We keep hearing from people with oaks in the garden: raking acorns hurts their backs, and what they miss blunts the mower and sprouts in spring. I want an unpowered collector that one person pushes over the lawn, picking up acorns and small nuts from 12 to 30 mm. It should clear a strip of at least 400 mm, go through a 700 mm garden gate, and steer round tree trunks without scuffing the grass. Lawns can be up to 60 mm long, and the machine mustn't plough through them.

It should hold at least 20 litres, and emptying it can't need tools. The hands should be 0.9 to 1.15 m up in use. Keep it under 15 kg empty so it can be lifted into a car. People will shove it, so the grip has to take 250 N forwards and down without bending anything. It will see sun, rain and frost, and it must keep rolling in all of them. Nothing else has to fit to it.

Plan on 6,000 a year. It'll sell for about 250 euros, so I'd like parts and labour at no more than 90. We're an ordinary garden equipment maker: we cut, bend, weld, machine and paint metal, press sheet and mould plastics. We have the usual suppliers for castings, extrusions, springs, wire goods, rubber and fasteners.

# The design

**What the lawn and the user ask for**

The hard requirement is the spread of nut sizes. Whatever grips a 12 mm acorn must also open for a 30 mm one, with little more than the machine's weight to force it. The handle case is 250 N forwards and down. The drum's worst load is the machine, a brim-full catch and up to about 200 N pressed down on the grip: 125 + 190 + 200 = 515 N.

**Fingers, not a cage or a brush**

A rolling wire cage with 10 mm slots would have to spread 20 mm for the largest nut, and be prised open again to empty it. A brush also sweeps up leaves. I choose a drum of springy fingers that wedge a nut between them, and a comb that takes it out.

**Why the drum is 29 separate wheels**

On a turn of 1 m radius the outermost row travels 1.221/0.779, or 1.57 times as far as the innermost. A solid drum would scuff, so each row is its own wheel on a fixed axle. Rows 15.8 mm apart make a stack 458 mm wide. With brackets and screw heads the machine is 554 mm wide, leaving 73 mm a side in the gate.

Each wheel has 74 fingers standing 72 mm out from a 236 mm rim, to a 380 mm drum. A 7 mm root runs into a 3.8 mm shank with a bead and a 6.4 mm ball tip. The balls of neighbouring rows are 9.4 mm apart, so a 30 mm nut pushes each aside by 10.3 mm. Over a 54 mm shank that strains the PP by 3 × 1.9 × 10.3 / 54² = 2%. A 5 mm shank would be (5/3.8)⁴ = 3 times as stiff, and the empty machine weighs only 4.3 N a wheel.

Hubs and rims are both 15.75 mm wide and touch their neighbours, so a wedged nut can rock two rows apart only against the springs at the ends. End discs carry the same contact outwards, and a ring spring between each disc and its bracket presses the stack together with about 8.5 N. A finger bent 10.3 mm aside pushes with about 2.6 N at 187 mm radius, and prises over the far side of the rim at 118 mm, so holding the rows shut takes 2.6 × 305 / 118 = 6.7 N. Two such fingers on a row would press the springs and open the rows, so how far they open and what grip that leaves on the largest nuts has to be worked out, then tested.

**The pitch is a compromise on small acorns**

Between three or four ball tips a free space of 13.4 to 16 mm remains. Closing it to 12 mm needs rows and fingers no more than 13 mm apart (13 × 1.414 − 6.4 = 12), hence 36 wheels for the same width. For now the cost aim decides for 29, and small acorns suffer for it; that stays open until the buyer has answered.

**Getting the nuts out**

The drum carries nuts up its back and over the top, so the basket hangs in front. A basket behind would have to take them on the way up, and would sit where the user walks.

A one-piece comb would be cheap. But each tooth has only 1.2 mm a side between the finger roots, and the wheel stack has 2.2 mm of play as drawn. So 28 separate teeth float and pivot on a shaft, and the wheels steer them. A tooth rests by its weight across the seam of two rims. Its back is 6.4 mm wide, leaving 9.4 mm between teeth, too narrow for a 12 mm acorn. Nuts roll down under the basket's rear tube with 46 mm of room.

**A frame pulled together by three rods**

Two brackets in PP-GF30 hold the axle, comb shaft and lower bar. All three are one aluminium extrusion, 26.9 mm across, with a core on spokes. An M6 rod through each core pulls the brackets together, with no welding. In the comb shaft and lower bar the core also backs the plastic web under the nut.

The comb shaft and lower bar are 509 mm long and clamp tight. The axle is 506 mm, so its lock nuts can draw the brackets in until the ring springs, which have 3.7 mm of room beside a closed stack, stand about 3.2 mm high. Under 515 N spread along it, the axle sees about 515 × 506 / 8 / 720 = 45 MPa.

All the tubes together are about 900 cm³. In steel of the same sizes they would add 4.6 kg and take the machine past 17 kg, so they are 6063-T6.

**The handle**

Two lower tubes plug into bracket sockets, and a U-shaped upper tube slips 70 mm over their turned spigots. Parked, 250 N forwards and down puts 123 N across the handle. At the bolt holes each spigot carries about 28 Nm on a net section of 295 mm³: 96 MPa, against a yield of about 170.

**The basket**

Two moulded sides, two tubes and a bent panel of stock welded mesh make the basket. Its 9.5 mm slots drop dirt and keep nuts. Hooks drop over horns on the brackets, and the basket's weight swings its lower back against the frame, so there is no latch.

**Processes at 6,000 a year**

That volume means 174,000 wheels and 168,000 teeth, so both are injection moulded in PP with UV stabiliser. The wheel parts in the plane of its fingers, so beads and balls need no slides. Hubs, rims and ribs are drafted 0.7°.

To save moulds, one bracket fits either end, and one basket side serves left and right with different drilling. Shafts and basket tubes are sawn; the lower handles are sawn and turned, and the upper is bent. Handle and basket tubes are powder coated. Mesh, ring springs, rods, washers, nuts, bolts, screws and rivets are bought.

**Order of assembly**

1. Stand the three shafts in one bracket and slide on a ring spring, an end disc and a spacer.
2. Add wheels and teeth in turn, then the second disc, ring spring, spacer and bracket.
3. Fit rods, washers and nuts; tighten the comb shaft and lower bar, then draw the brackets in at the axle until the gap between each end disc and its bracket is about 3.2 mm.
4. Screw in the lower handles and bolt on the upper one.
5. Rivet mesh and tubes between the basket sides, and hang the basket.

**Check against the brief**

- Strip of 400 mm: met, 442 mm between the outermost rows of fingers. Gate: met, 554 mm wide.
- Nuts from 12 to 30 mm: missed at the small end. With play in the stack I expect a sure lift only from 17 to 18 mm. Curing that takes rows and fingers under 13 mm apart, so 36 wheels or more, and comb teeth slim enough for the 13 − 7 = 6 mm left between finger roots: cost it before release, and ask whether the buyer will pay for it or accept the miss. The largest nuts need an estimated 0.5 to 1.2 Nm to strip, and two wheels grip the ground with about 1 Nm, so a wheel may stall, above all on paving. To be tested; if one does, the finger shanks must be thinner.
- Steering without scuffing: to be tested; the wheels turn singly, but the ring springs press their rims together. In a turn neighbours rub at 118 mm radius with up to 0.3 × 8.5 × 0.118 = 0.3 Nm, or 0.6 Nm after 40 K of warming, against a grip of about 0.5 Nm a wheel. A middle wheel is driven by one neighbour as much as it is held by the other, but in hot sun the outermost wheels may drag along with the next. Before release the ring springs must be made softer, with more travel, to stay under 0.5 / (0.3 × 0.118) = 14 N in the sun and above 6.7 N in frost.
- Grass of 60 mm: the basket clears it in use, at 76 mm. The lower bar and bracket feet are at 36 to 39 mm and brush it, so this is missed unless the grip is pressed about 5° lower. The flatter handle below must put the hands at about 1 m in that position.
- 20 litres: met, about 24 litres level with the back edge (360 × 142 × 476 mm, less the corners), and over 21 with the grip pressed that 5° lower.
- Emptying without tools: met, the basket lifts off its horns by hand and has no latch.
- Hands at 0.9 to 1.15 m: met, 1.02 m, or 0.98 m pressed lower.
- Under 15 kg: met, 12.7 kg.
- 250 N on the grip: met by sums for the tubes; the plastic sockets are to be tested.
- Weather: the materials suit rain. Plain PP, as in the model, turns brittle near 0 °C, so the wheels need an impact copolymer, and its fingers must be bent by their 2% in frost as a test. In sun, 25 K of warming grows the stack about 1.6 mm more than the steel rod through the axle. That would use up a fixed play of 0.5 to 1 mm and stiffen the push, so the end discs' hubs stop flush and leave room for the ring springs. At 40 K the 474 mm between the brackets can need 474 × 40 × (0.00015 − 0.000012) = 2.6 mm, or 1.3 mm a side. That presses a spring from 3.2 to 1.9 mm, and it is flat only at 0.4. It then pushes with about 17 N, which rubs at 15 mm radius with 0.3 × 17 × 0.015 = 0.08 Nm against about 0.5 Nm of grip, so rolling straight in sun is met by sums; in turns the rims rub as well, as said under steering. In 40 K of cold the springs open to their free 4.5 mm and no longer press, so a large nut may rock two rows apart. Steering and lifting must be tried with the softer springs in, in heat and in frost.
- 90 euros: not costed, so not shown; parts and labour have to be added up before release. The coarser pitch, shared mouldings and single extrusion serve it.

One more price of the basket in front: brim full, the catch needs about 190 × 409 / 467 = 166 N down on the grip to keep the feet off the ground, and the empty basket's own weight brings that to nearly 200 N. Most users will empty it sooner. Even so, before release the handle must lie flatter and put the grip about 930 mm behind the axle, not 467, which halves that to about 100 N. The 250 N then runs more nearly along the handle and bends it no more at the bolts: 74 N × 0.82 m = 61 Nm, against 123 × 0.54 = 66 Nm now. But with the basket off, so long a handle would turn the frame back with about 4.7 Nm, against about 3.2 Nm from the brackets, shafts and comb, and the machine would fall onto its grip at every emptying. So the lighter grip is missed for now. What has to be worked out is a counterweight at the lower bar or a shorter reach, and bracket sockets at the new angle. The model still has the steeper handle, and 29 wheels with the wider comb teeth.

design.py (build123d, millimetres) builds the pieces and their assembly, and ends with product, the parts list, where each made piece names the folder of its shop programs. Its other words: bodies: what moves as one, the first standing still; joins: how the copies of a body hold; joints: a tree, each at 0 in the pose drawn; stops: copies that meet at the end of a range; rolls: how it runs on the floor; order: each copy with the way it comes from, and how far; show: about six seconds of the product at work; set: formed after fitting; comes_out: pulls right out; along: threaded on before the wire is fixed; carries: the load of its use; yearly: how many are made in a year; spec: the ratings, loads, sizes and flows of such a product.

FILE: design.py
from math import asin, atan2, degrees, radians, tan

from build123d import *


# Frame, drum and basket are laid out as seen from the side, about the axle: x aft, y up, z across.
DRAFT = 0.7
RIB, WEB = 2.2, 3
PIPE = 26.9  # DN20 pipe for basket tubes and handle; the shafts have the same diameter
BORE = 27.4  # runs or slips on the pipe
CUP_R = 16
M6_HOLE = 6.6
EDGE_BREAK = 0.4  # on cut ends that a hand can reach
EJECTOR_D, EJECTOR_DEPTH = 8, 0.2  # round marks that the mould leaves on one face
SPRUE_D, SPRUE_TAPER = 5, 1  # at the piece; a sprue narrows toward the nozzle

# Drum
WHEELS, PITCH, FACE_PLAY = 29, 15.8, 0.05
DRUM_R, RIM_R, RIM_T = 190, 118, 2.8
HUB_R, WHEEL_WEB, WHEEL_RIBS = 16.5, 2.4, 6
HUB_W = RIM_W = PITCH - FACE_PLAY  # hubs and rims touch their neighbours, so a nut must press the end springs to rock two rows apart
WHEEL_RIB_W = 11
FINGERS, FINGER_PHASE, STAGGER = 74, 1.4, 2  # the wheels turn singly, so their fingers stand out of line; an even stagger
ROOT_D, ROOT_R, SHANK_D, BEAD_D, BEAD_R, BALL_D = 7, 131, 3.8, 4.8, 171, 6.4
DISC_R, END_PLAY = 117, 0.2
DISC_T, DISC_LIP, LIP_SLOPE = 2.4, 2.5, 30  # its lip bears on the outer wheel's rim and its hub on that wheel's hub
SPRING_D, SPRING_T, SPRING_FREE = 33, 0.4, 4.5  # a ring spring between each disc and its bracket gives way when the wheels grow in the sun
WHEEL_SPRUE, DISC_SPRUE = Vector(0, 23), Vector(0, 32)  # their stubs stand in the hollows of the stack, 2 clear of all that passes
DISC_Z = ((WHEELS - 1) * PITCH + RIM_W) / 2 + END_PLAY

# Side bracket
BRACKET_Z, BRACKET_W = 256, 38
AXLE, COMB, FOOT = Vector(0, 0), Vector(-212, 45.5), Vector(-270, -138)
TOP_ANGLE, CROWN_R = 159.3, 237
FOOT_ANGLE = degrees(atan2(FOOT.Y, FOOT.X)) % 360
WINDOW_R0, WINDOW_R1, WINDOW_CORNER = 94, 196, 12
LEAN, WALL_AHEAD = 4.5, 17.5  # the front wall, on which the basket leans
ARM_RISE, ARM_BEND = 10, 36
HORN_W, HORN_TOP, SADDLE_W, SADDLE_FLOOR, SADDLE_CORNER = 7.5, 44, 26, 16.5, 8  # the basket hooks over the horn into the saddle
CELL_AF, CELL_WALL = 11.3, 1.8  # hexagon cells
TOP_CELLS, BOTTOM_CELLS = (84.5, 207), (84.5, 206.5, 244.5)
COLUMN_R, COLUMN_START, COLUMN_STEP, COLUMN_CELLS = 209, 174.5, 5.1, 5
AXLE_CELL = (-15.5, -23)
WASHER_D, WASHER_HOLE, WASHER_T = 25, 6.4, 1.5
FIN_EJECTORS = [(-210, 80), (-234, 15), (-230, -25), (-227, -66), (-262, -57), (-241, -102)]
SHAFT_L, ROD_L = 2 * BRACKET_Z - WEB, 540  # comb shaft and foot bar butt on the webs; a tie rod runs through each shaft
AXLE_L = SHAFT_L - 3  # the axle stops short of the webs: its lock nuts draw the brackets in and set how far the end springs are pressed
SHAFT_WALL, CORE_D, CORE_BORE, SPOKES, SPOKE_CORNER = 1.5, 12, 7, 3, 1  # the core guides the rod and backs the web under the nut
BACK = Pos(COMB) * Rot(0, 0, LEAN) * Pos(-WALL_AHEAD, 0)  # on the front wall, y up along it

# Comb
TOOTH_T, TOOTH_HUB_R, TIP_ANGLE, TIP_H = 3.2, 15.8, 92, 2.2
FLANGE_W, FLANGE_T = 6.4, 2.6  # along the tooth's back, so that the smallest nuts don't drop between the teeth
TOOTH_HUB_W = PITCH - 0.3  # each tooth floats on the shaft and follows its own gap
TIP_TAPER = ((0, 4.4), (2, FLANGE_W))  # widths back from the tip: it bridges the seam of two rims, and leads in between the fingers' roots
TOOTH_BACK, TOOTH_BELLY = ((-216, 58), (-111, 111.5)), ((-105, 102.5), (-203, 40))
TOOTH_LIFT = 45.3  # until it meets the basket's rear tube; with the basket off a tooth swings further
SPACER_Z = (WHEELS - 1) * PITCH / 2 + END_PLAY
SPACER_R, SPACER_L = 15.4, BRACKET_Z - BRACKET_W / 2 - END_PLAY - SPACER_Z

# Handle, measured along its slope from the point nearest the axle
HANDLE_ANGLE, HANDLE_AHEAD = 58.4, 39
SOCKET_FLOOR, BANDS, BAND_W, BAND_LIP, SHUT_OFF = -62.5, 5, 10, 9, 3
SOCKET_D, SOCKET_R, RAIL_W, MOUTH_DRAFT = 27.2, 17.2, 16, 0.5  # a push fit on the coated tube; a rail on each side ties the half bands together
SCREW_AT, SCREW_PAD_D, SCREW_PAD_Z, SCREW_HOLE, SCREW_PILOT = -4, 9, 17.5, 4.5, 3.5
SHOULDER_AT, CONE_END, JOINT_AT, BOLT_AT, GRIP_AT, BEND_R = 396, 401.3, 401, 413, 955, 127  # seated on the cone, the bolt holes line up
THIN_WALL = 1.6
LOWER_WALL = 3.2
SPIGOT_D, SPIGOT_END, LEAD_IN = 23.1, JOINT_AT + 70, 0.5  # three diameters deep, with 0.28 of play when spigot and bore are coated
BOLT_L, SCREW_L = 35, 13
COLLAR_AT = SOCKET_FLOOR + BANDS * BAND_W
LOWER_END = SOCKET_FLOOR + PIPE / 2 * tan(radians(SHUT_OFF))
SOCKET = Rot(0, 0, HANDLE_ANGLE) * Pos(0, HANDLE_AHEAD)

# Basket
SIDE_Z, SIDE_W, LOW_RIM_W = 239.5, 27, 11
FRONT, BOTTOM, NOSE_R, CORNER_R = -599, -114, 92, 45
TUBES = (Vector(-458, 129), Vector(-219, 129))
TOP = TUBES[0].Y + CUP_R
SLOT_AT, SLOT_L, SLOT_W = (-359, 118), 127, 28
HOOK_PLAY, HOOK_TIP, HOOK_CORNER, BASKET_LIFT = 1, 20, 4, 220
HOOK_LEAD, HOOK_FLARE = 14, 30  # the hook's end is tapered, and leads it over the horn
GROOVE, GROOVE_START, GROOVE_END = 5.6, 97, 3
EJECTORS = [(-519, 124), (-556, 104), (-473, 75), (-402, 94), (-345, 75), (-300, 94), (-241, 96), (-582, 43), (-515, 15), (-345, 15), (-290, 15),
            (-582, -19), (-582, -67), (-470, -48), (-412, -48), (-345, -48), (-290, -48), (-545, -98), (-399, -98)]
SIDE_SPRUE, SPRUE_MARK_D, SPRUE_PIP_D, SPRUE_PIP_H = Vector(-402, 15), 9, 4, 0.6  # a pip in a ring, opposite the sprue
SPRUE_DRILL = 5.2  # cuts the sprue off and leaves a dimple
DIMPLE = SPRUE_DRILL / 2 / tan(radians(59))
TUBE_L = 2 * SIDE_Z - WEB - 0.6  # clear of both webs: its rivets space the sides
WIRE, HOOPS, HOOP_PITCH, CROSS_WIRES = 3.2, 38, 12.7, 30  # stock welded mesh, 1/2 x 1 inch; over their coat the wires leave slots of 9.5
LAYERS_APART = 1.9  # the steel cores are welded into each other under the coat
MESH_START, MESH_END, WIRE_STUB = 111, -8, 2
HOOP_INSET = RIB + GROOVE - WIRE / 2
RIVET_D, RIVET_HOLE, RIVET_DRILL, RIVET_HEAD, RIVET_IN = 3.2, 3.3, 15, 6.7, 8  # each rivet locks the edge wire behind it in the groove
PAD_L, PAD_T, BOSS_T = 8, GROOVE - WIRE, 1.4  # at each rivet a pad closes the groove on that wire, and a boss takes the blind end
MESH_RIVETS = (0.3, 5.3, 24.7, 28.7)  # counted in mesh openings from the front edge
FLOOR_RIVETS = (13.5, 19.5)
RIM_DRAW = RIVET_IN * tan(radians(DRAFT))
MESH_GRIP, TUBE_GRIP = 2 * RIB + GROOVE + BOSS_T - 2 * RIM_DRAW, 4.1

# Parked, the machine leans forward on the brackets' feet.
TILT = degrees(asin((DRUM_R - CUP_R) / FOOT.length)) - (FOOT_ANGLE - 180)
POSE = Pos(0, 0, DRUM_R) * Rot(0, -TILT, 0) * Rot(90, 0, 0)

MIN_X = (Align.MIN, Align.CENTER)
ON_BASE = (Align.CENTER, Align.CENTER, Align.MIN)


def polar(r, angle):
    return Vector(r, 0).rotate(Axis.Z, angle)


def drafted(plan, width, web=0.0):
    """Walls of that plan on both faces of a web, thinning away from it."""
    halves = []
    for face in plan.faces():
        wall = Solid.extrude(face, (0, 0, (width - web) / 2))
        halves.append(Pos(0, 0, web / 2) * wall.draft([f for f in wall.faces() if abs(f.normal_at().Z) < 0.5], Plane.XY, DRAFT))
    return halves + [half.mirror(Plane.XY) for half in halves]


def ring(outer_r, width, inner_r=BORE / 2):
    """A drafted rim, or a hub that runs on the pipe."""
    with BuildSketch(mode=Mode.PRIVATE) as plan:
        Circle(outer_r)
        Circle(inner_r, mode=Mode.SUBTRACT)
    return drafted(plan.sketch, width)


def row(count, pitch):
    """Places across the machine, from the far side to the near one."""
    return [Pos(0, 0, (k - (count - 1) / 2) * pitch) for k in range(count)]


def finger_profile():
    """Half a finger along x: thick root, shank, bead and ball tip."""
    foot, ball = RIM_R - RIM_T / 2, DRUM_R - BALL_D / 2
    with BuildSketch(mode=Mode.PRIVATE) as half:
        Polygon((foot, 0), (ball, 0), (ball, SHANK_D / 2), (ROOT_R + 2, SHANK_D / 2), (ROOT_R, ROOT_D / 2), (foot, ROOT_D / 2), align=None)
        for r, d in ((BEAD_R, BEAD_D), (ball, BALL_D)):
            with Locations((r, 0)):
                Circle(d / 2)
        split(bisect_by=Plane.ZX)
    return half.face()


def make_finger_wheel(profile=None):
    finger = Solid.revolve(profile or finger_profile(), 360, Axis.X)
    with BuildSketch() as ribs:
        with PolarLocations(HUB_R - 1, WHEEL_RIBS):
            Rectangle(RIM_R - RIM_T / 2 - HUB_R + 1, CELL_WALL, align=MIN_X)
    with BuildPart() as wheel:
        with BuildSketch():
            Circle(RIM_R - RIM_T / 2)
            Circle(HUB_R - 1, mode=Mode.SUBTRACT)
        extrude(amount=WHEEL_WEB / 2, both=True)
        add(ring(HUB_R, HUB_W) + ring(RIM_R, RIM_W, RIM_R - RIM_T))
        add(drafted(ribs.sketch, WHEEL_RIB_W))
        with BuildSketch(Plane.XY.offset(WHEEL_WEB / 2)), Locations(WHEEL_SPRUE):
            Circle(SPRUE_D / 2)
        extrude(amount=(HUB_W - WHEEL_WEB) / 2, taper=SPRUE_TAPER)
        with PolarLocations(0, FINGERS):
            add(finger)
    return wheel.part


def make_end_disc():
    """Covers the outer wheel; its hub ends flush and leaves room for the ring spring."""
    with BuildPart() as disc:
        with BuildSketch():
            Circle(DISC_R)
        extrude(amount=DISC_LIP + DISC_T, taper=DRAFT)
        fillet(disc.edges().sort_by(Axis.Z)[-1], 1)
        with BuildSketch():
            Circle(DISC_R - DISC_T)
        extrude(amount=DISC_LIP, taper=LIP_SLOPE, mode=Mode.SUBTRACT)
        for length in (DISC_T, -DISC_LIP):
            with BuildSketch(Plane.XY.offset(DISC_LIP)):
                Circle(HUB_R)
            extrude(amount=length, taper=DRAFT)
            with BuildSketch(Plane.XY.offset(DISC_LIP)):
                Circle(BORE / 2)
            extrude(amount=length, taper=-DRAFT, mode=Mode.SUBTRACT)
        with BuildSketch(Plane.XY.offset(DISC_LIP)), Locations(DISC_SPRUE):
            Circle(SPRUE_D / 2)
        extrude(amount=-DISC_LIP, taper=SPRUE_TAPER)
    return disc.part


def make_end_spring():
    """A bowed ring of thin strip, drawn pressed: its crown at z = 0 on the bracket, its feet toward the disc."""
    height = BRACKET_Z - BRACKET_W / 2 - END_PLAY - DISC_Z - DISC_LIP - DISC_T
    bend = ((SPRING_D / 2) ** 2 + height ** 2 - SPRING_T ** 2) / (2 * (height - SPRING_T))
    with BuildPart() as spring:
        with BuildSketch(Plane.XZ), Locations((0, -bend)):
            Circle(bend)
            Circle(bend - SPRING_T, mode=Mode.SUBTRACT)
        extrude(amount=SPRING_D, both=True)
        Cylinder(SPRING_D / 2, SPRING_D, mode=Mode.INTERSECT)
        Hole(BORE / 2)
    return spring.part


def make_comb_tooth():
    tip, toe = polar(RIM_R + TIP_H, TIP_ANGLE), polar(RIM_R, TIP_ANGLE)
    with BuildSketch() as blade:
        with BuildLine():
            back = ThreePointArc(*TOOTH_BACK, tip)
            Line(tip, toe)
            ThreePointArc(toe, *TOOTH_BELLY)
            Line(TOOTH_BELLY[1], TOOTH_BACK[0])
        make_face()
        with Locations(COMB):
            Circle(TOOTH_HUB_R - 1, mode=Mode.SUBTRACT)
    with BuildSketch() as flange:
        add(blade.sketch)
        with Locations(back.arc_center):
            Circle(back.radius - FLANGE_T, mode=Mode.SUBTRACT)
    with BuildPart() as tooth:
        add(ring(TOOTH_HUB_R, TOOTH_HUB_W))
        with Locations(-COMB):
            add(drafted(blade.sketch, TOOTH_T) + drafted(flange.sketch, FLANGE_W))
        with BuildSketch(Plane(tip - COMB, x_dir=polar(1, TIP_ANGLE + 90), z_dir=polar(1, TIP_ANGLE))):
            Polygon(*[(x, w / 2) for x, w in TIP_TAPER], (0, FLANGE_W), (-1, TIP_TAPER[0][1] / 2), align=None)
            mirror(about=Plane.XZ)
        extrude(amount=RIM_R / 2, both=True, mode=Mode.SUBTRACT)
    return tooth.part


def make_comb_spacer():
    with BuildPart() as spacer:
        add(ring(SPACER_R, SPACER_L))
    return spacer.part


def shaft_section():
    """An extruded tube with a core on spokes."""
    with BuildSketch(mode=Mode.PRIVATE) as voids:
        Circle(PIPE / 2 - SHAFT_WALL)
        Circle(CORE_D / 2, mode=Mode.SUBTRACT)
        with PolarLocations(0, SPOKES):
            Rectangle(PIPE, SHAFT_WALL, align=MIN_X, mode=Mode.SUBTRACT)
        fillet(voids.vertices(), SPOKE_CORNER)
    with BuildSketch(mode=Mode.PRIVATE) as section:
        Circle(PIPE / 2)
        Circle(CORE_BORE / 2, mode=Mode.SUBTRACT)
        add(voids.sketch, mode=Mode.SUBTRACT)
    return section.face()


def make_cross_shaft(length=SHAFT_L):
    with BuildPart() as shaft:
        extrude(shaft_section(), length / 2, both=True)
    return shaft.part


def make_axle():
    return make_cross_shaft(AXLE_L)


def bracket_outline():
    with BuildSketch(mode=Mode.PRIVATE) as outline:
        Polygon(AXLE, polar(CROWN_R, TOP_ANGLE), FOOT, align=None)
        offset(amount=CUP_R)
    return outline.sketch


def bracket_window():
    with BuildSketch(mode=Mode.PRIVATE) as window:
        Polygon(AXLE, polar(2 * WINDOW_R1, TOP_ANGLE), polar(2 * WINDOW_R1, FOOT_ANGLE), align=None)
        Circle(WINDOW_R1, mode=Mode.INTERSECT)
        Circle(WINDOW_R0, mode=Mode.SUBTRACT)
        fillet(window.vertices(), WINDOW_CORNER)
    return window.sketch


def bracket_ribs():
    """The plan of the bracket's rim, horn, saddle, cups and cells."""
    outline, window, far = bracket_outline(), bracket_window(), 400
    arm = Rot(0, 0, FOOT_ANGLE - 180) * Pos(0, ARM_RISE)
    edge = CUP_R - RIB - CELL_AF / 2
    column = [Rot(0, 0, COLUMN_START + k * COLUMN_STEP) * Pos(COLUMN_R, 0) for k in range(COLUMN_CELLS)]
    cells = [Rot(0, 0, TOP_ANGLE) * Pos(r, -edge) for r in TOP_CELLS] + [Rot(0, 0, FOOT_ANGLE) * Pos(r, edge) for r in BOTTOM_CELLS] + [SOCKET * Pos(*AXLE_CELL)] + column
    with BuildSketch(mode=Mode.PRIVATE) as bay:  # left free for the basket
        with Locations(BACK):
            Rectangle(far, 2 * far, align=(Align.MAX, Align.CENTER))
        with Locations(arm):
            Rectangle(2 * far, 2 * far, align=(Align.CENTER, Align.MIN), mode=Mode.INTERSECT)
        fillet(bay.vertices().sort_by(Axis.X)[-1], ARM_BEND)
    with BuildSketch(mode=Mode.PRIVATE) as body:
        add(outline)
        add(bay.sketch, mode=Mode.SUBTRACT)
        with Locations(BACK * Pos(HORN_W, SADDLE_FLOOR)):
            RectangleRounded(SADDLE_W, far, SADDLE_CORNER, align=Align.MIN, mode=Mode.SUBTRACT)
        with Locations(BACK * Pos(HORN_W / 2, HORN_TOP - HORN_W / 2)):
            Rectangle(2 * HORN_W, far, align=(Align.CENTER, Align.MIN), mode=Mode.SUBTRACT)
            Circle(HORN_W / 2)
        with Locations(FOOT):
            Circle(CUP_R)
        with Locations(cells[1] * Rot(0, 0, -30) * Pos(CELL_AF / 2 + RIB, 0)):  # the top cell forms the saddle's corner
            Rectangle(CELL_AF, CELL_AF, align=MIN_X, mode=Mode.SUBTRACT)
    with BuildSketch(mode=Mode.PRIVATE) as pockets:
        offset(body.sketch, -RIB)
        offset(window, RIB, mode=Mode.SUBTRACT)
        with Locations(AXLE, COMB, FOOT):
            Circle(CUP_R, mode=Mode.SUBTRACT)
        with Locations(cells):
            RegularPolygon(CELL_AF / 2 + CELL_WALL, 6, major_radius=False, mode=Mode.SUBTRACT)
        with Locations(column):
            Rectangle(50, CELL_WALL, mode=Mode.SUBTRACT)
        with Locations(column[:-1]):
            Rectangle(CELL_WALL, 25, mode=Mode.SUBTRACT)
        with Locations(COMB):
            Rectangle(25, CELL_WALL, align=MIN_X, mode=Mode.SUBTRACT)
    with BuildSketch(mode=Mode.PRIVATE) as ribs:
        add(body.sketch)
        add([window, *(f for f in pockets.faces() if f.area > 15)], mode=Mode.SUBTRACT)
        with Locations(AXLE, COMB, FOOT):
            Circle(BORE / 2, mode=Mode.SUBTRACT)
        with Locations(cells):
            RegularPolygon(CELL_AF / 2, 6, major_radius=False, mode=Mode.SUBTRACT)
    return ribs.sketch


def socket_window(k):
    """The room under the k-th half band of the handle socket; it opens to the other side, where the mould's steel comes in."""
    side, lean = (-1) ** k, BRACKET_W / 2 * tan(radians(SHUT_OFF))
    start = SOCKET_FLOOR + k * BAND_W
    with BuildPart(mode=Mode.PRIVATE) as room:
        with BuildSketch(Plane.YZ.offset(start - BAND_W)):
            Circle(SOCKET_D / 2)
            for width, z in ((SOCKET_D, 0), (SOCKET_D + WEB, BAND_LIP)):
                height = BRACKET_W / 2 - z
                with Locations((0, side * z)):
                    Trapezoid(width + 2 * height * tan(radians(DRAFT)), height, 90 - DRAFT, rotation=90 + 90 * side, align=(Align.CENTER, Align.MAX))
        extrude(amount=3 * BAND_W)
        with BuildSketch(Plane.XZ):
            Polygon(*[(start + x, side * z) for x, z in ((lean, -BRACKET_W / 2), (BAND_W - lean, -BRACKET_W / 2), (BAND_W + lean, BRACKET_W / 2), (-lean, BRACKET_W / 2))][::side], align=None)
        extrude(amount=BORE, both=True, mode=Mode.INTERSECT)
    return SOCKET * room.part


def socket_mouth():
    """The closed upper end of the handle socket, which a side core forms."""
    length = 110
    with BuildPart(mode=Mode.PRIVATE) as mouth:
        with Locations(SOCKET * Pos(COLLAR_AT - 1, 0) * Rot(0, 90, 0)):
            Cone(SOCKET_D / 2, SOCKET_D / 2 + length * tan(radians(MOUTH_DRAFT)), length, align=ON_BASE)
    return mouth.part


def make_side_bracket():
    outline, window, ribs = bracket_outline(), bracket_window(), bracket_ribs()
    with BuildPart() as socket:
        with BuildSketch(Plane(SOCKET * Pos(SOCKET_FLOOR - WEB, 0) * Plane.YZ.location)):
            Circle(SOCKET_R)
            for turn in (0, 180):
                Trapezoid(2 * SOCKET_R, RAIL_W / 2, 90 - DRAFT, rotation=turn, align=(Align.CENTER, Align.MIN))
        extrude(amount=100)
        with BuildSketch():
            with Locations(SOCKET * Pos(SOCKET_FLOOR - WEB, 0)):
                Rectangle(100, 3 * CUP_R, align=MIN_X)
            offset(outline, -RIB / 2, mode=Mode.INTERSECT)
        extrude(amount=BRACKET_W / 2, both=True, taper=DRAFT, mode=Mode.INTERSECT)
        with BuildSketch(), Locations(SOCKET * Pos(SCREW_AT, 0)):
            Circle(SCREW_PAD_D / 2)
        extrude(amount=SCREW_PAD_Z, both=True, taper=DRAFT)
    with BuildPart() as bracket:
        with BuildSketch():
            add(outline)
            add(window, mode=Mode.SUBTRACT)
        extrude(amount=WEB / 2, both=True)
        with BuildSketch(Plane.XY.offset(WEB / 2)), Locations(FIN_EJECTORS):
            Circle(EJECTOR_D / 2)
        extrude(amount=-EJECTOR_DEPTH, mode=Mode.SUBTRACT)
        add(drafted(ribs, BRACKET_W, WEB))
        add(socket.part)
        for room in (socket_mouth(), *map(socket_window, range(BANDS))):
            add(room, mode=Mode.SUBTRACT)
        with Locations(AXLE, COMB, FOOT):
            Hole(M6_HOLE / 2)
        with Locations(SOCKET * Pos(SCREW_AT, 0)):
            Hole(SCREW_HOLE / 2)
    return bracket.part


def make_lower_handle():
    """Along z, from the floor of the socket."""
    bore, r, spigot = PIPE / 2 - LOWER_WALL, PIPE / 2, SPIGOT_D / 2
    with BuildPart() as tube:
        with BuildSketch(Plane.XZ):
            Polygon((bore, LOWER_END), (r, LOWER_END), (r, SHOULDER_AT), (spigot, CONE_END), (spigot, SPIGOT_END), (bore, SPIGOT_END), align=None)
        revolve(axis=Axis.Z)
        chamfer([end.outer_wire().edge() for end in tube.faces().filter_by(Plane.XY)], LEAD_IN)
        with Locations(Plane.XZ.shift_origin((0, 0, BOLT_AT))):
            Hole(M6_HOLE / 2)
        with Locations(Plane((r, 0, SCREW_AT), z_dir=(1, 0, 0))):
            Hole(SCREW_PILOT / 2, r)
    return tube.part

def make_upper_handle():
    """A U in the xz plane, its legs along z."""
    with BuildPart() as handle:
        with BuildLine(Plane.XZ):
            FilletPolyline((-BRACKET_Z, JOINT_AT), (-BRACKET_Z, GRIP_AT), (BRACKET_Z, GRIP_AT), (BRACKET_Z, JOINT_AT), radius=BEND_R)
        with BuildSketch(Plane((-BRACKET_Z, 0, JOINT_AT))):
            Circle(PIPE / 2)
            Circle(PIPE / 2 - THIN_WALL, mode=Mode.SUBTRACT)
        sweep()
        for end in handle.faces().filter_by(Plane.XY):
            chamfer(end.outer_wire().edges(), EDGE_BREAK)
        with Locations(Plane.XZ), Locations((-BRACKET_Z, BOLT_AT), (BRACKET_Z, BOLT_AT)):
            Hole(M6_HOLE / 2)
    return handle.part


def on_back(x, y):
    return (BACK * Pos(x, y)).position


def basket_path(inset, start, end):
    """The basket's front, floor and back, that far inside its outline: from an angle on the nose to a height on the back."""
    nose = Vector(FRONT + NOSE_R, TOP - NOSE_R)
    heel = Axis(on_back(-inset, 0), polar(1, LEAN + 90)).intersect(Plane.XZ.offset(-BOTTOM - inset))
    with BuildLine(mode=Mode.PRIVATE) as path:
        arc = CenterArc(nose, NOSE_R - inset, start, 180 - start)
        FilletPolyline(arc @ 1, (FRONT + inset, BOTTOM + inset), heel, on_back(-inset, end), radius=CORNER_R - inset)
    return Wire(path.edges())


def basket_band(outer, inner, start, end):
    """The strip between two insets of that path."""
    with BuildSketch(mode=Mode.PRIVATE) as band:
        with BuildLine():
            a, b = basket_path(outer, start, end), basket_path(inner, start, end)
            add([a, b])
            Line(a @ 0, b @ 0)
            Line(a @ 1, b @ 1)
        make_face()
    return band.sketch


def mesh_place(opening, inset):
    """A place on the mesh, counted in openings from its front edge, with z outward."""
    path = basket_path(HOOP_INSET, MESH_START, MESH_END)
    t = (WIRE_STUB + opening / (CROSS_WIRES - 1) * (path.length - 2 * WIRE_STUB)) / path.length
    return Plane(path @ t, x_dir=(0, 0, 1), z_dir=(path % t).cross(Vector(0, 0, 1))).location * Pos(0, 0, HOOP_INSET - inset)


MESH_RIVET_PLACES = [mesh_place(opening, RIM_DRAW) for opening in MESH_RIVETS + FLOOR_RIVETS]
TUBE_RIVET_PLACES = [Pos(tube.X, TOP - RIM_DRAW) * Rot(-90, 0, 0) for tube in TUBES]

def make_basket_side():
    """Rim, mesh groove and tube sockets stand on both faces, so one moulding serves left and right."""
    rear, notch = TUBES[1].X + CUP_R, HORN_W + HOOK_PLAY
    with BuildSketch() as outline:
        with BuildLine():
            path = basket_path(0, 90, HORN_TOP - notch / 2)
            add(path)
            arch = ThreePointArc(path @ 1, on_back(notch / 2, HORN_TOP), on_back(notch, HORN_TOP - notch / 2))
            tip = on_back(notch + HOOK_LEAD * tan(radians(HOOK_FLARE)), HOOK_TIP)
            FilletPolyline(arch @ 1, on_back(notch, HOOK_TIP + HOOK_LEAD), tip, (rear, tip.Y), (rear, TUBES[1].Y), radius=HOOK_CORNER)
            corner = CenterArc(TUBES[1], CUP_R, 0, 90)
            Line(corner @ 1, path @ 0)
        make_face()
    with BuildSketch() as rim:
        add(outline.sketch)
        offset(amount=-RIB, mode=Mode.SUBTRACT)
        add(basket_band(RIB / 2, 2 * RIB + GROOVE, GROOVE_START - 1.5, GROOVE_END + RIB))
        add(basket_band(RIB, RIB + GROOVE, GROOVE_START, GROOVE_END), mode=Mode.SUBTRACT)
        for inset, thickness in ((RIB / 2, PAD_T), (1.5 * RIB + GROOVE, BOSS_T)):
            with Locations([place * Pos(0, 0, RIM_DRAW - inset) * Rot(0, 90, 0) for place in MESH_RIVET_PLACES]):
                Rectangle(RIB / 2 + thickness, PAD_L, align=MIN_X)
        with Locations(TUBES):
            Circle(CUP_R)
            Circle(BORE / 2, mode=Mode.SUBTRACT)
        with Locations(SLOT_AT):
            SlotOverall(SLOT_L + 2 * RIB, SLOT_W + 2 * RIB)
            SlotOverall(SLOT_L, SLOT_W, mode=Mode.SUBTRACT)
    with BuildSketch() as low:  # round the hook and the hand slot the rim is low
        with Locations(BACK * Pos(-2 * RIB, GROOVE_END + RIB)):
            Rectangle(50, 75, align=Align.MIN)
        with Locations(TUBES[1]):
            Circle(CUP_R + 0.1, mode=Mode.SUBTRACT)
        with Locations(SLOT_AT):
            SlotOverall(SLOT_L + 3 * RIB, SLOT_W + 3 * RIB)
    with BuildPart() as side:
        with BuildSketch():
            offset(outline.sketch, -RIB / 2)
            with Locations(SLOT_AT):
                SlotOverall(SLOT_L + RIB, SLOT_W + RIB, mode=Mode.SUBTRACT)
            with Locations(TUBES):
                Circle(M6_HOLE / 2, mode=Mode.SUBTRACT)
        extrude(amount=WEB / 2, both=True)
        with BuildSketch(Plane.XY.offset(WEB / 2)):
            with Locations(EJECTORS):
                Circle(EJECTOR_D / 2)
            with Locations(SIDE_SPRUE):
                Circle(SPRUE_MARK_D / 2)
        extrude(amount=-EJECTOR_DEPTH, mode=Mode.SUBTRACT)
        with BuildSketch(Plane.XY.offset(WEB / 2 - EJECTOR_DEPTH)), Locations(SIDE_SPRUE):
            Circle(SPRUE_PIP_D / 2)
        extrude(amount=SPRUE_PIP_H, taper=30)
        add(drafted(rim.sketch, SIDE_W))
        for way in (1, -1):
            extrude([Pos(0, 0, way * LOW_RIM_W / 2) * f for f in low.faces()], SIDE_W, dir=(0, 0, way), taper=-DRAFT, mode=Mode.SUBTRACT)
    return side.part


def make_riveted_side(way):
    """The side with the rivet holes drilled in the half of its rim that faces the mesh."""
    moulding = make_basket_side()
    with BuildPart() as side:
        add(moulding)
        with Locations([Pos(0, 0, way * RIVET_IN) * place for place in MESH_RIVET_PLACES + TUBE_RIVET_PLACES]):
            Hole(RIVET_HOLE / 2, RIVET_DRILL)
        with Locations(Pos(SIDE_SPRUE) * Pos(0, 0, -WEB / 2)):
            Cone(SPRUE_DRILL / 2, 0, DIMPLE, align=ON_BASE, mode=Mode.SUBTRACT)
    return side.part


def make_left_side():
    return make_riveted_side(-1)


def make_right_side():
    return make_riveted_side(1)


def make_basket_tube():
    with BuildPart() as tube:
        Cylinder(PIPE / 2, TUBE_L)
        Hole(PIPE / 2 - THIN_WALL)
        with Locations([Plane((0, PIPE / 2, way * (SIDE_Z - RIVET_IN)), z_dir=(0, 1, 0)) for way in (1, -1)]):
            Hole(RIVET_HOLE / 2, PIPE / 2)
    return tube.part


# Standard parts
def make_mesh():
    """A panel off the roll, bent to the grooves of the sides."""
    path = basket_path(HOOP_INSET, MESH_START, MESH_END)
    with BuildPart() as hoop:
        with BuildSketch(Plane(path @ 0, z_dir=path % 0)):
            Circle(WIRE / 2)
        sweep(path=path)
    with BuildPart() as wire:
        Cylinder(WIRE / 2, (HOOPS - 1) * HOOP_PITCH + 2 * WIRE_STUB, rotation=(0, 90, 0))
    hoops = [place * hoop.solid() for place in row(HOOPS, HOOP_PITCH)]  # the welded crossings are drawn as wires that overlap
    return Part(hoops + [mesh_place(k, HOOP_INSET - LAYERS_APART) * wire.solid() for k in range(CROSS_WIRES)])


def make_rivet(grip):
    """Blind rivet as set, with its mandrel broken off in the head."""
    r, head = RIVET_D / 2, RIVET_HEAD / 2
    with BuildPart() as rivet:
        with BuildSketch(Plane.XZ):
            Polygon((0, -grip - 4), (r, -grip - 4), (2.3, -grip - 1), (r, -grip), (r, 0), (head, 0), (head, 0.45), (2.1, 1.1), (1, 1.3), (1, 0.4), (0, 0.4), align=None)
        revolve(axis=Axis.Z)
    return rivet.part


def make_washer():
    with BuildPart() as washer:
        Cylinder(WASHER_D / 2, WASHER_T, align=ON_BASE)
        Hole(WASHER_HOLE / 2)
    return washer.part


def make_tie_rod():
    with BuildPart() as rod:
        Cylinder(3, ROD_L, align=(Align.CENTER, Align.CENTER, Align.MAX))
    return rod.part


def make_hexagon(height):
    """M6 nut or bolt head, 10 across flats."""
    with BuildPart(mode=Mode.PRIVATE) as hexagon:
        Cylinder(5.8, height, align=ON_BASE)
        chamfer(hexagon.edges().filter_by(GeomType.CIRCLE), 0.7)
        with BuildSketch():
            RegularPolygon(5, 6, major_radius=False)
        extrude(amount=height, mode=Mode.INTERSECT)
    return hexagon.part


def make_lock_nut():
    with BuildPart() as nut:
        add(make_hexagon(5.2))
        Cylinder(4.7, 7, align=ON_BASE)
        fillet(nut.edges().sort_by(Axis.Z)[-1], 0.7)
        Hole(3)
    return nut.part


def make_bolt():
    with BuildPart() as bolt:
        add(make_hexagon(4))
        Cylinder(3, BOLT_L, align=(Align.CENTER, Align.CENTER, Align.MAX))
    return bolt.part


def make_screw():
    with BuildPart() as screw:
        with BuildSketch(Plane.XZ):
            Polygon((0, -SCREW_L), (0.4, -SCREW_L), (2.1, 3.4 - SCREW_L), (2.1, 0), (4, 0), (4, 2), (2.6, 3.5), (0, 3.5), align=None)
        revolve(axis=Axis.Z)
    return screw.part


SIDES = (Location(), Rot(0, 180, 0))  # near and far, z outward
SHAFTS = (AXLE, COMB, FOOT)
HANDLE = POSE * SOCKET * Rot(0, 90, 0) * Rot(0, 0, 180)  # z up the handle, x to the near side


if __name__ == "__main__":
    wheel, disc, spring, tooth, spacer = make_finger_wheel(), make_end_disc(), make_end_spring(), make_comb_tooth(), make_comb_spacer()
    bracket, shaft, lower, tube = make_side_bracket(), make_cross_shaft(), make_lower_handle(), make_basket_tube()
    mesh_rivet, tube_rivet = make_rivet(MESH_GRIP), make_rivet(TUBE_GRIP)
    rod, washer, lock_nut, bolt, screw = make_tie_rod(), make_washer(), make_lock_nut(), make_bolt(), make_screw()
    legs = [HANDLE * Pos(way * BRACKET_Z, 0, 0) for way in (1, -1)]
    rims = [POSE * Pos(0, 0, way * (SIDE_Z - RIVET_IN)) for way in (1, -1)]
    assembly = Compound(children=[
        *[POSE * Pos(0, 0, way * BRACKET_Z) * bracket for way in (1, -1)],  # Side bracket
        POSE * make_axle(),  # Axle-1
        *[POSE * Pos(at) * shaft for at in (COMB, FOOT)],  # Cross shaft
        *[POSE * Pos(at) * Pos(0, 0, ROD_L / 2) * rod for at in SHAFTS],  # Tie rod
        *[POSE * Pos(at) * side * Pos(0, 0, BRACKET_Z + WEB / 2) * washer for side in SIDES for at in SHAFTS],  # Washer
        *[POSE * Pos(at) * side * Pos(0, 0, BRACKET_Z + WEB / 2 + WASHER_T) * lock_nut for side in SIDES for at in SHAFTS],  # Lock nut
        *[POSE * place * Rot(0, 0, FINGER_PHASE + (WHEELS - k) * STAGGER) * wheel for k, place in enumerate(row(WHEELS, PITCH), 1)],  # Finger wheel
        *[POSE * side * Pos(0, 0, DISC_Z) * disc for side in SIDES],  # End disc
        *[POSE * side * Pos(0, 0, BRACKET_Z - BRACKET_W / 2) * spring for side in SIDES],  # End spring
        *[POSE * Pos(COMB) * place * tooth for place in row(WHEELS - 1, PITCH)],  # Comb tooth
        *[POSE * Pos(COMB) * side * Pos(0, 0, SPACER_Z + SPACER_L / 2) * spacer for side in SIDES],  # Comb spacer
        *[leg * Rot(0, 0, 180 * k) * lower for k, leg in enumerate(legs)],  # Lower handle
        HANDLE * make_upper_handle(),  # Upper handle-1
        *[leg * Rot(0, 0, 180 * k) * Pos(SCREW_PAD_Z, 0, SCREW_AT) * Rot(0, 90, 0) * screw for k, leg in enumerate(legs)],  # Socket screw
        *[leg * Pos(0, -PIPE / 2, BOLT_AT) * Rot(90, 0, 0) * bolt for leg in legs],  # Handle bolt
        *[leg * Pos(0, PIPE / 2, BOLT_AT) * Rot(-90, 0, 0) * lock_nut for leg in legs],  # Handle nut
        POSE * Pos(0, 0, SIDE_Z) * make_left_side(),  # Left side-1
        POSE * Pos(0, 0, -SIDE_Z) * make_right_side(),  # Right side-1
        *[POSE * Pos(at) * tube for at in TUBES],  # Basket tube
        POSE * make_mesh(),  # Mesh-1
        *[rim * place * mesh_rivet for rim in rims for place in MESH_RIVET_PLACES],  # Mesh rivet
        *[rim * place * tube_rivet for rim in rims for place in TUBE_RIVET_PLACES],  # Tube rivet
    ])


def copies(name, count, first=1):
    return [f"{name}-{k}" for k in range(first, first + count)]


def in_pose(point):
    return list((POSE * Pos(point)).position)


def heading(place):
    return list(place.z_axis.direction)


BLACK = "#1d1b19 plastic"
NEAR, FAR = [0, -1, 0], [0, 1, 0]
LIFT = heading(POSE * BACK * Rot(-90, 0, 0))
ACROSS_HANDLE = Vector(heading(HANDLE * Rot(90, 0, 0)))
WHEEL_NAMES, TOOTH_NAMES = copies("Finger wheel", WHEELS), copies("Comb tooth", WHEELS - 1)
RIVETS = len(MESH_RIVET_PLACES)
STACK = [name for pair in zip(WHEEL_NAMES, TOOTH_NAMES) for name in pair] + WHEEL_NAMES[-1:]
product = {
    "name": "Push acorn collector, 18 inch",
    "yearly": 6000,
    "pieces": {
        "Finger wheel": {"folder": "finger_wheel", "material": "PP", "finish": "#78e03c plastic"},
        "End disc": {"folder": "end_disc", "material": "PP", "finish": BLACK},
        "End spring": {"bought": f"bowed ring spring, zinc flake coated spring steel, {SPRING_D} x {BORE} x {SPRING_T}, {SPRING_FREE} high when free, about 6.5 N/mm", "material": "spring steel", "finish": "zinc steel", "grams": 0.8},
        "Comb tooth": {"folder": "comb_tooth", "material": "PP", "finish": BLACK},
        "Comb spacer": {"folder": "comb_spacer", "material": "PP", "finish": BLACK},
        "Side bracket": {"folder": "side_bracket", "material": "PP-GF30", "finish": BLACK},
        "Axle": {"folder": "axle", "material": "aluminium 6063-T6", "finish": "black anodised"},
        "Cross shaft": {"folder": "cross_shaft", "material": "aluminium 6063-T6", "finish": "black anodised"},
        "Lower handle": {"folder": "lower_handle", "material": "aluminium 6063-T6", "finish": "black paint"},
        "Upper handle": {"folder": "upper_handle", "material": "aluminium 6063-T6", "finish": "black paint"},
        "Left side": {"folder": "left_side", "material": "PP", "finish": BLACK},  # one mould serves both sides; only their drilling differs
        "Right side": {"folder": "right_side", "material": "PP", "finish": BLACK},
        "Basket tube": {"folder": "basket_tube", "material": "aluminium 6063-T6", "finish": "dark grey paint"},
        "Mesh": {"bought": "welded wire mesh 1/2 x 1 inch, 2.5 galvanised wire, black PVC coated to 3.2, cut from the roll", "material": "mild steel", "finish": "black paint", "grams": 1800},
        "Tie rod": {"bought": f"ROD M6x{ROD_L}"},
        "Washer": {"bought": "large or penny washer M6, 25 x 1.5, zinc steel", "material": "mild steel", "finish": "zinc steel", "grams": 5.4},
        "Lock nut": {"bought": "ISO7040 M6"},
        "Handle bolt": {"bought": f"ISO4017 M6x{BOLT_L}"},
        "Handle nut": {"bought": "ISO7040 M6"},
        "Socket screw": {"bought": f"TAPPING 4.2x{SCREW_L}"},
        "Mesh rivet": {"bought": "soft-set blind rivet for plastics 3.2 x 16, dome, all aluminium, grip 9.5 to 12.5", "material": "aluminium 1100", "finish": "aluminium", "grams": 0.45, "set": True},
        "Tube rivet": {"bought": "blind rivet 3.2 x 8, dome, aluminium, grip 3.5 to 5", "material": "aluminium AlMg3.5", "finish": "aluminium", "grams": 0.4, "set": True},
    },
    "bodies": {
        "frame": copies("Side bracket", 2),
        "basket": ["Left side-1", "Right side-1", *copies("Basket tube", 2), "Mesh-1", *copies("Mesh rivet", 2 * RIVETS), *copies("Tube rivet", 4)],
        **{f"wheel {k}": [name] for k, name in enumerate(WHEEL_NAMES, 1)},
        **{f"disc {k}": [f"End disc-{k}"] for k in (1, 2)},
        **{f"tooth {k}": [name] for k, name in enumerate(TOOTH_NAMES, 1)},
    },
    "joins": [
        *[[rivet, f"Basket tube-{k % 2 + 1}", "stake"] for k, rivet in enumerate(copies("Tube rivet", 4))],  # the mandrel upsets the blind end inside the tube
        *[[rivet, "Left side-1" if k < RIVETS else "Right side-1", "stake"] for k, rivet in enumerate(copies("Mesh rivet", 2 * RIVETS))],
    ],
    "joints": [
        *[{"name": f"wheel {k}", "type": "hinge", "on": "frame", "moves": f"wheel {k}", "at": in_pose(place.position), "axis": NEAR} for k, place in enumerate(row(WHEELS, PITCH), 1)],
        *[{"name": f"disc {k}", "type": "hinge", "on": "frame", "moves": f"disc {k}", "at": in_pose((0, 0, z)), "axis": NEAR} for k, z in ((1, DISC_Z), (2, -DISC_Z))],
        *[{"name": f"tooth {k}", "type": "hinge", "on": "frame", "moves": f"tooth {k}", "at": in_pose(COMB + place.position), "axis": NEAR, "range": [0, TOOTH_LIFT]} for k, place in enumerate(row(WHEELS - 1, PITCH), 1)],
        # The basket has no guide: it hangs on the horns by its weight, and a hand can also swing its nose up about them
        {"name": "basket", "type": "slide", "on": "frame", "moves": "basket", "at": in_pose(on_back(0, HORN_TOP)), "axis": LIFT, "range": [0, BASKET_LIFT], "comes_out": True},
    ],
    "stops": [
        *[{"joint": f"tooth {k}", "at": 0, "between": [name, WHEEL_NAMES[k]]} for k, name in enumerate(TOOTH_NAMES, 1)],
        *[{"joint": f"tooth {k}", "at": TOOTH_LIFT, "between": [name, "Basket tube-2"]} for k, name in enumerate(TOOTH_NAMES, 1)],
        {"joint": "basket", "at": 0, "between": ["Left side-1", "Side bracket-1"]},
    ],
    "rolls": {"along": [-1, 0, 0], "wheels": [[f"wheel {k}", name] for k, name in enumerate(WHEEL_NAMES, 1)]},
    "order": [
        {"put": ["Side bracket-2"]},
        {"put": ["Axle-1", *copies("Cross shaft", 2)], "from": NEAR, "travel": 30},
        {"put": ["End spring-2"], "from": NEAR, "travel": 520},
        {"put": ["End disc-2", "Comb spacer-2"], "from": NEAR, "travel": 520},
        *[{"put": [name], "from": NEAR, "travel": 500 - k * PITCH / 2} for k, name in enumerate(STACK)],
        {"put": ["End disc-1"], "from": NEAR, "travel": 50},
        {"put": ["End spring-1", "Comb spacer-1"], "from": NEAR, "travel": 50},
        {"put": ["Side bracket-1"], "from": NEAR, "travel": 30},
        {"put": copies("Tie rod", 3), "from": NEAR, "travel": 560},
        {"put": copies("Washer", 3), "from": NEAR, "travel": 30},
        {"put": copies("Washer", 3, 4), "from": FAR, "travel": 30},
        {"put": copies("Lock nut", 3), "from": NEAR, "travel": 30},
        {"put": copies("Lock nut", 3, 4), "from": FAR, "travel": 30},
        {"put": copies("Lower handle", 2), "from": heading(HANDLE), "travel": 200},
        {"put": ["Socket screw-1"], "from": NEAR, "travel": 20},
        {"put": ["Socket screw-2"], "from": FAR, "travel": 20},
        {"put": ["Upper handle-1"], "from": heading(HANDLE), "travel": 90},
        {"put": copies("Handle bolt", 2), "from": list(ACROSS_HANDLE), "travel": 50},
        {"put": copies("Handle nut", 2), "from": list(-ACROSS_HANDLE), "travel": 20},
        {"group": "basket", "steps": [
            {"put": ["Right side-1"]},
            {"put": ["Mesh-1"], "from": NEAR, "travel": 30},
            {"put": copies("Basket tube", 2), "from": NEAR, "travel": 30},
            {"put": ["Left side-1"], "from": NEAR, "travel": 30},
            *[{"put": [f"Mesh rivet-{k}", f"Mesh rivet-{k + RIVETS}"], "from": heading(POSE * place), "travel": 20} for k, place in enumerate(MESH_RIVET_PLACES, 1)],
            {"put": copies("Tube rivet", 4), "from": heading(POSE * TUBE_RIVET_PLACES[0]), "travel": 20}]},
        {"put": ["@basket"], "from": LIFT, "travel": 260},
    ],
    "show": [
        {"move": {"roll": 900}, "seconds": 3.5},
        {"move": {"basket": BASKET_LIFT}, "seconds": 1.3},
        {"move": {"basket": 0}, "seconds": 1.2},
    ],
    "carries": [{"on": ["Mesh-1"], "newtons": 190}],  # brim full: 25 litres of acorns
    "spec": {"size": [1020, 550, 1090], "grams": 12700, "loads": [{"on": "Upper handle-1", "newtons": 250, "way": [-0.8, 0, -0.6]}]},
}
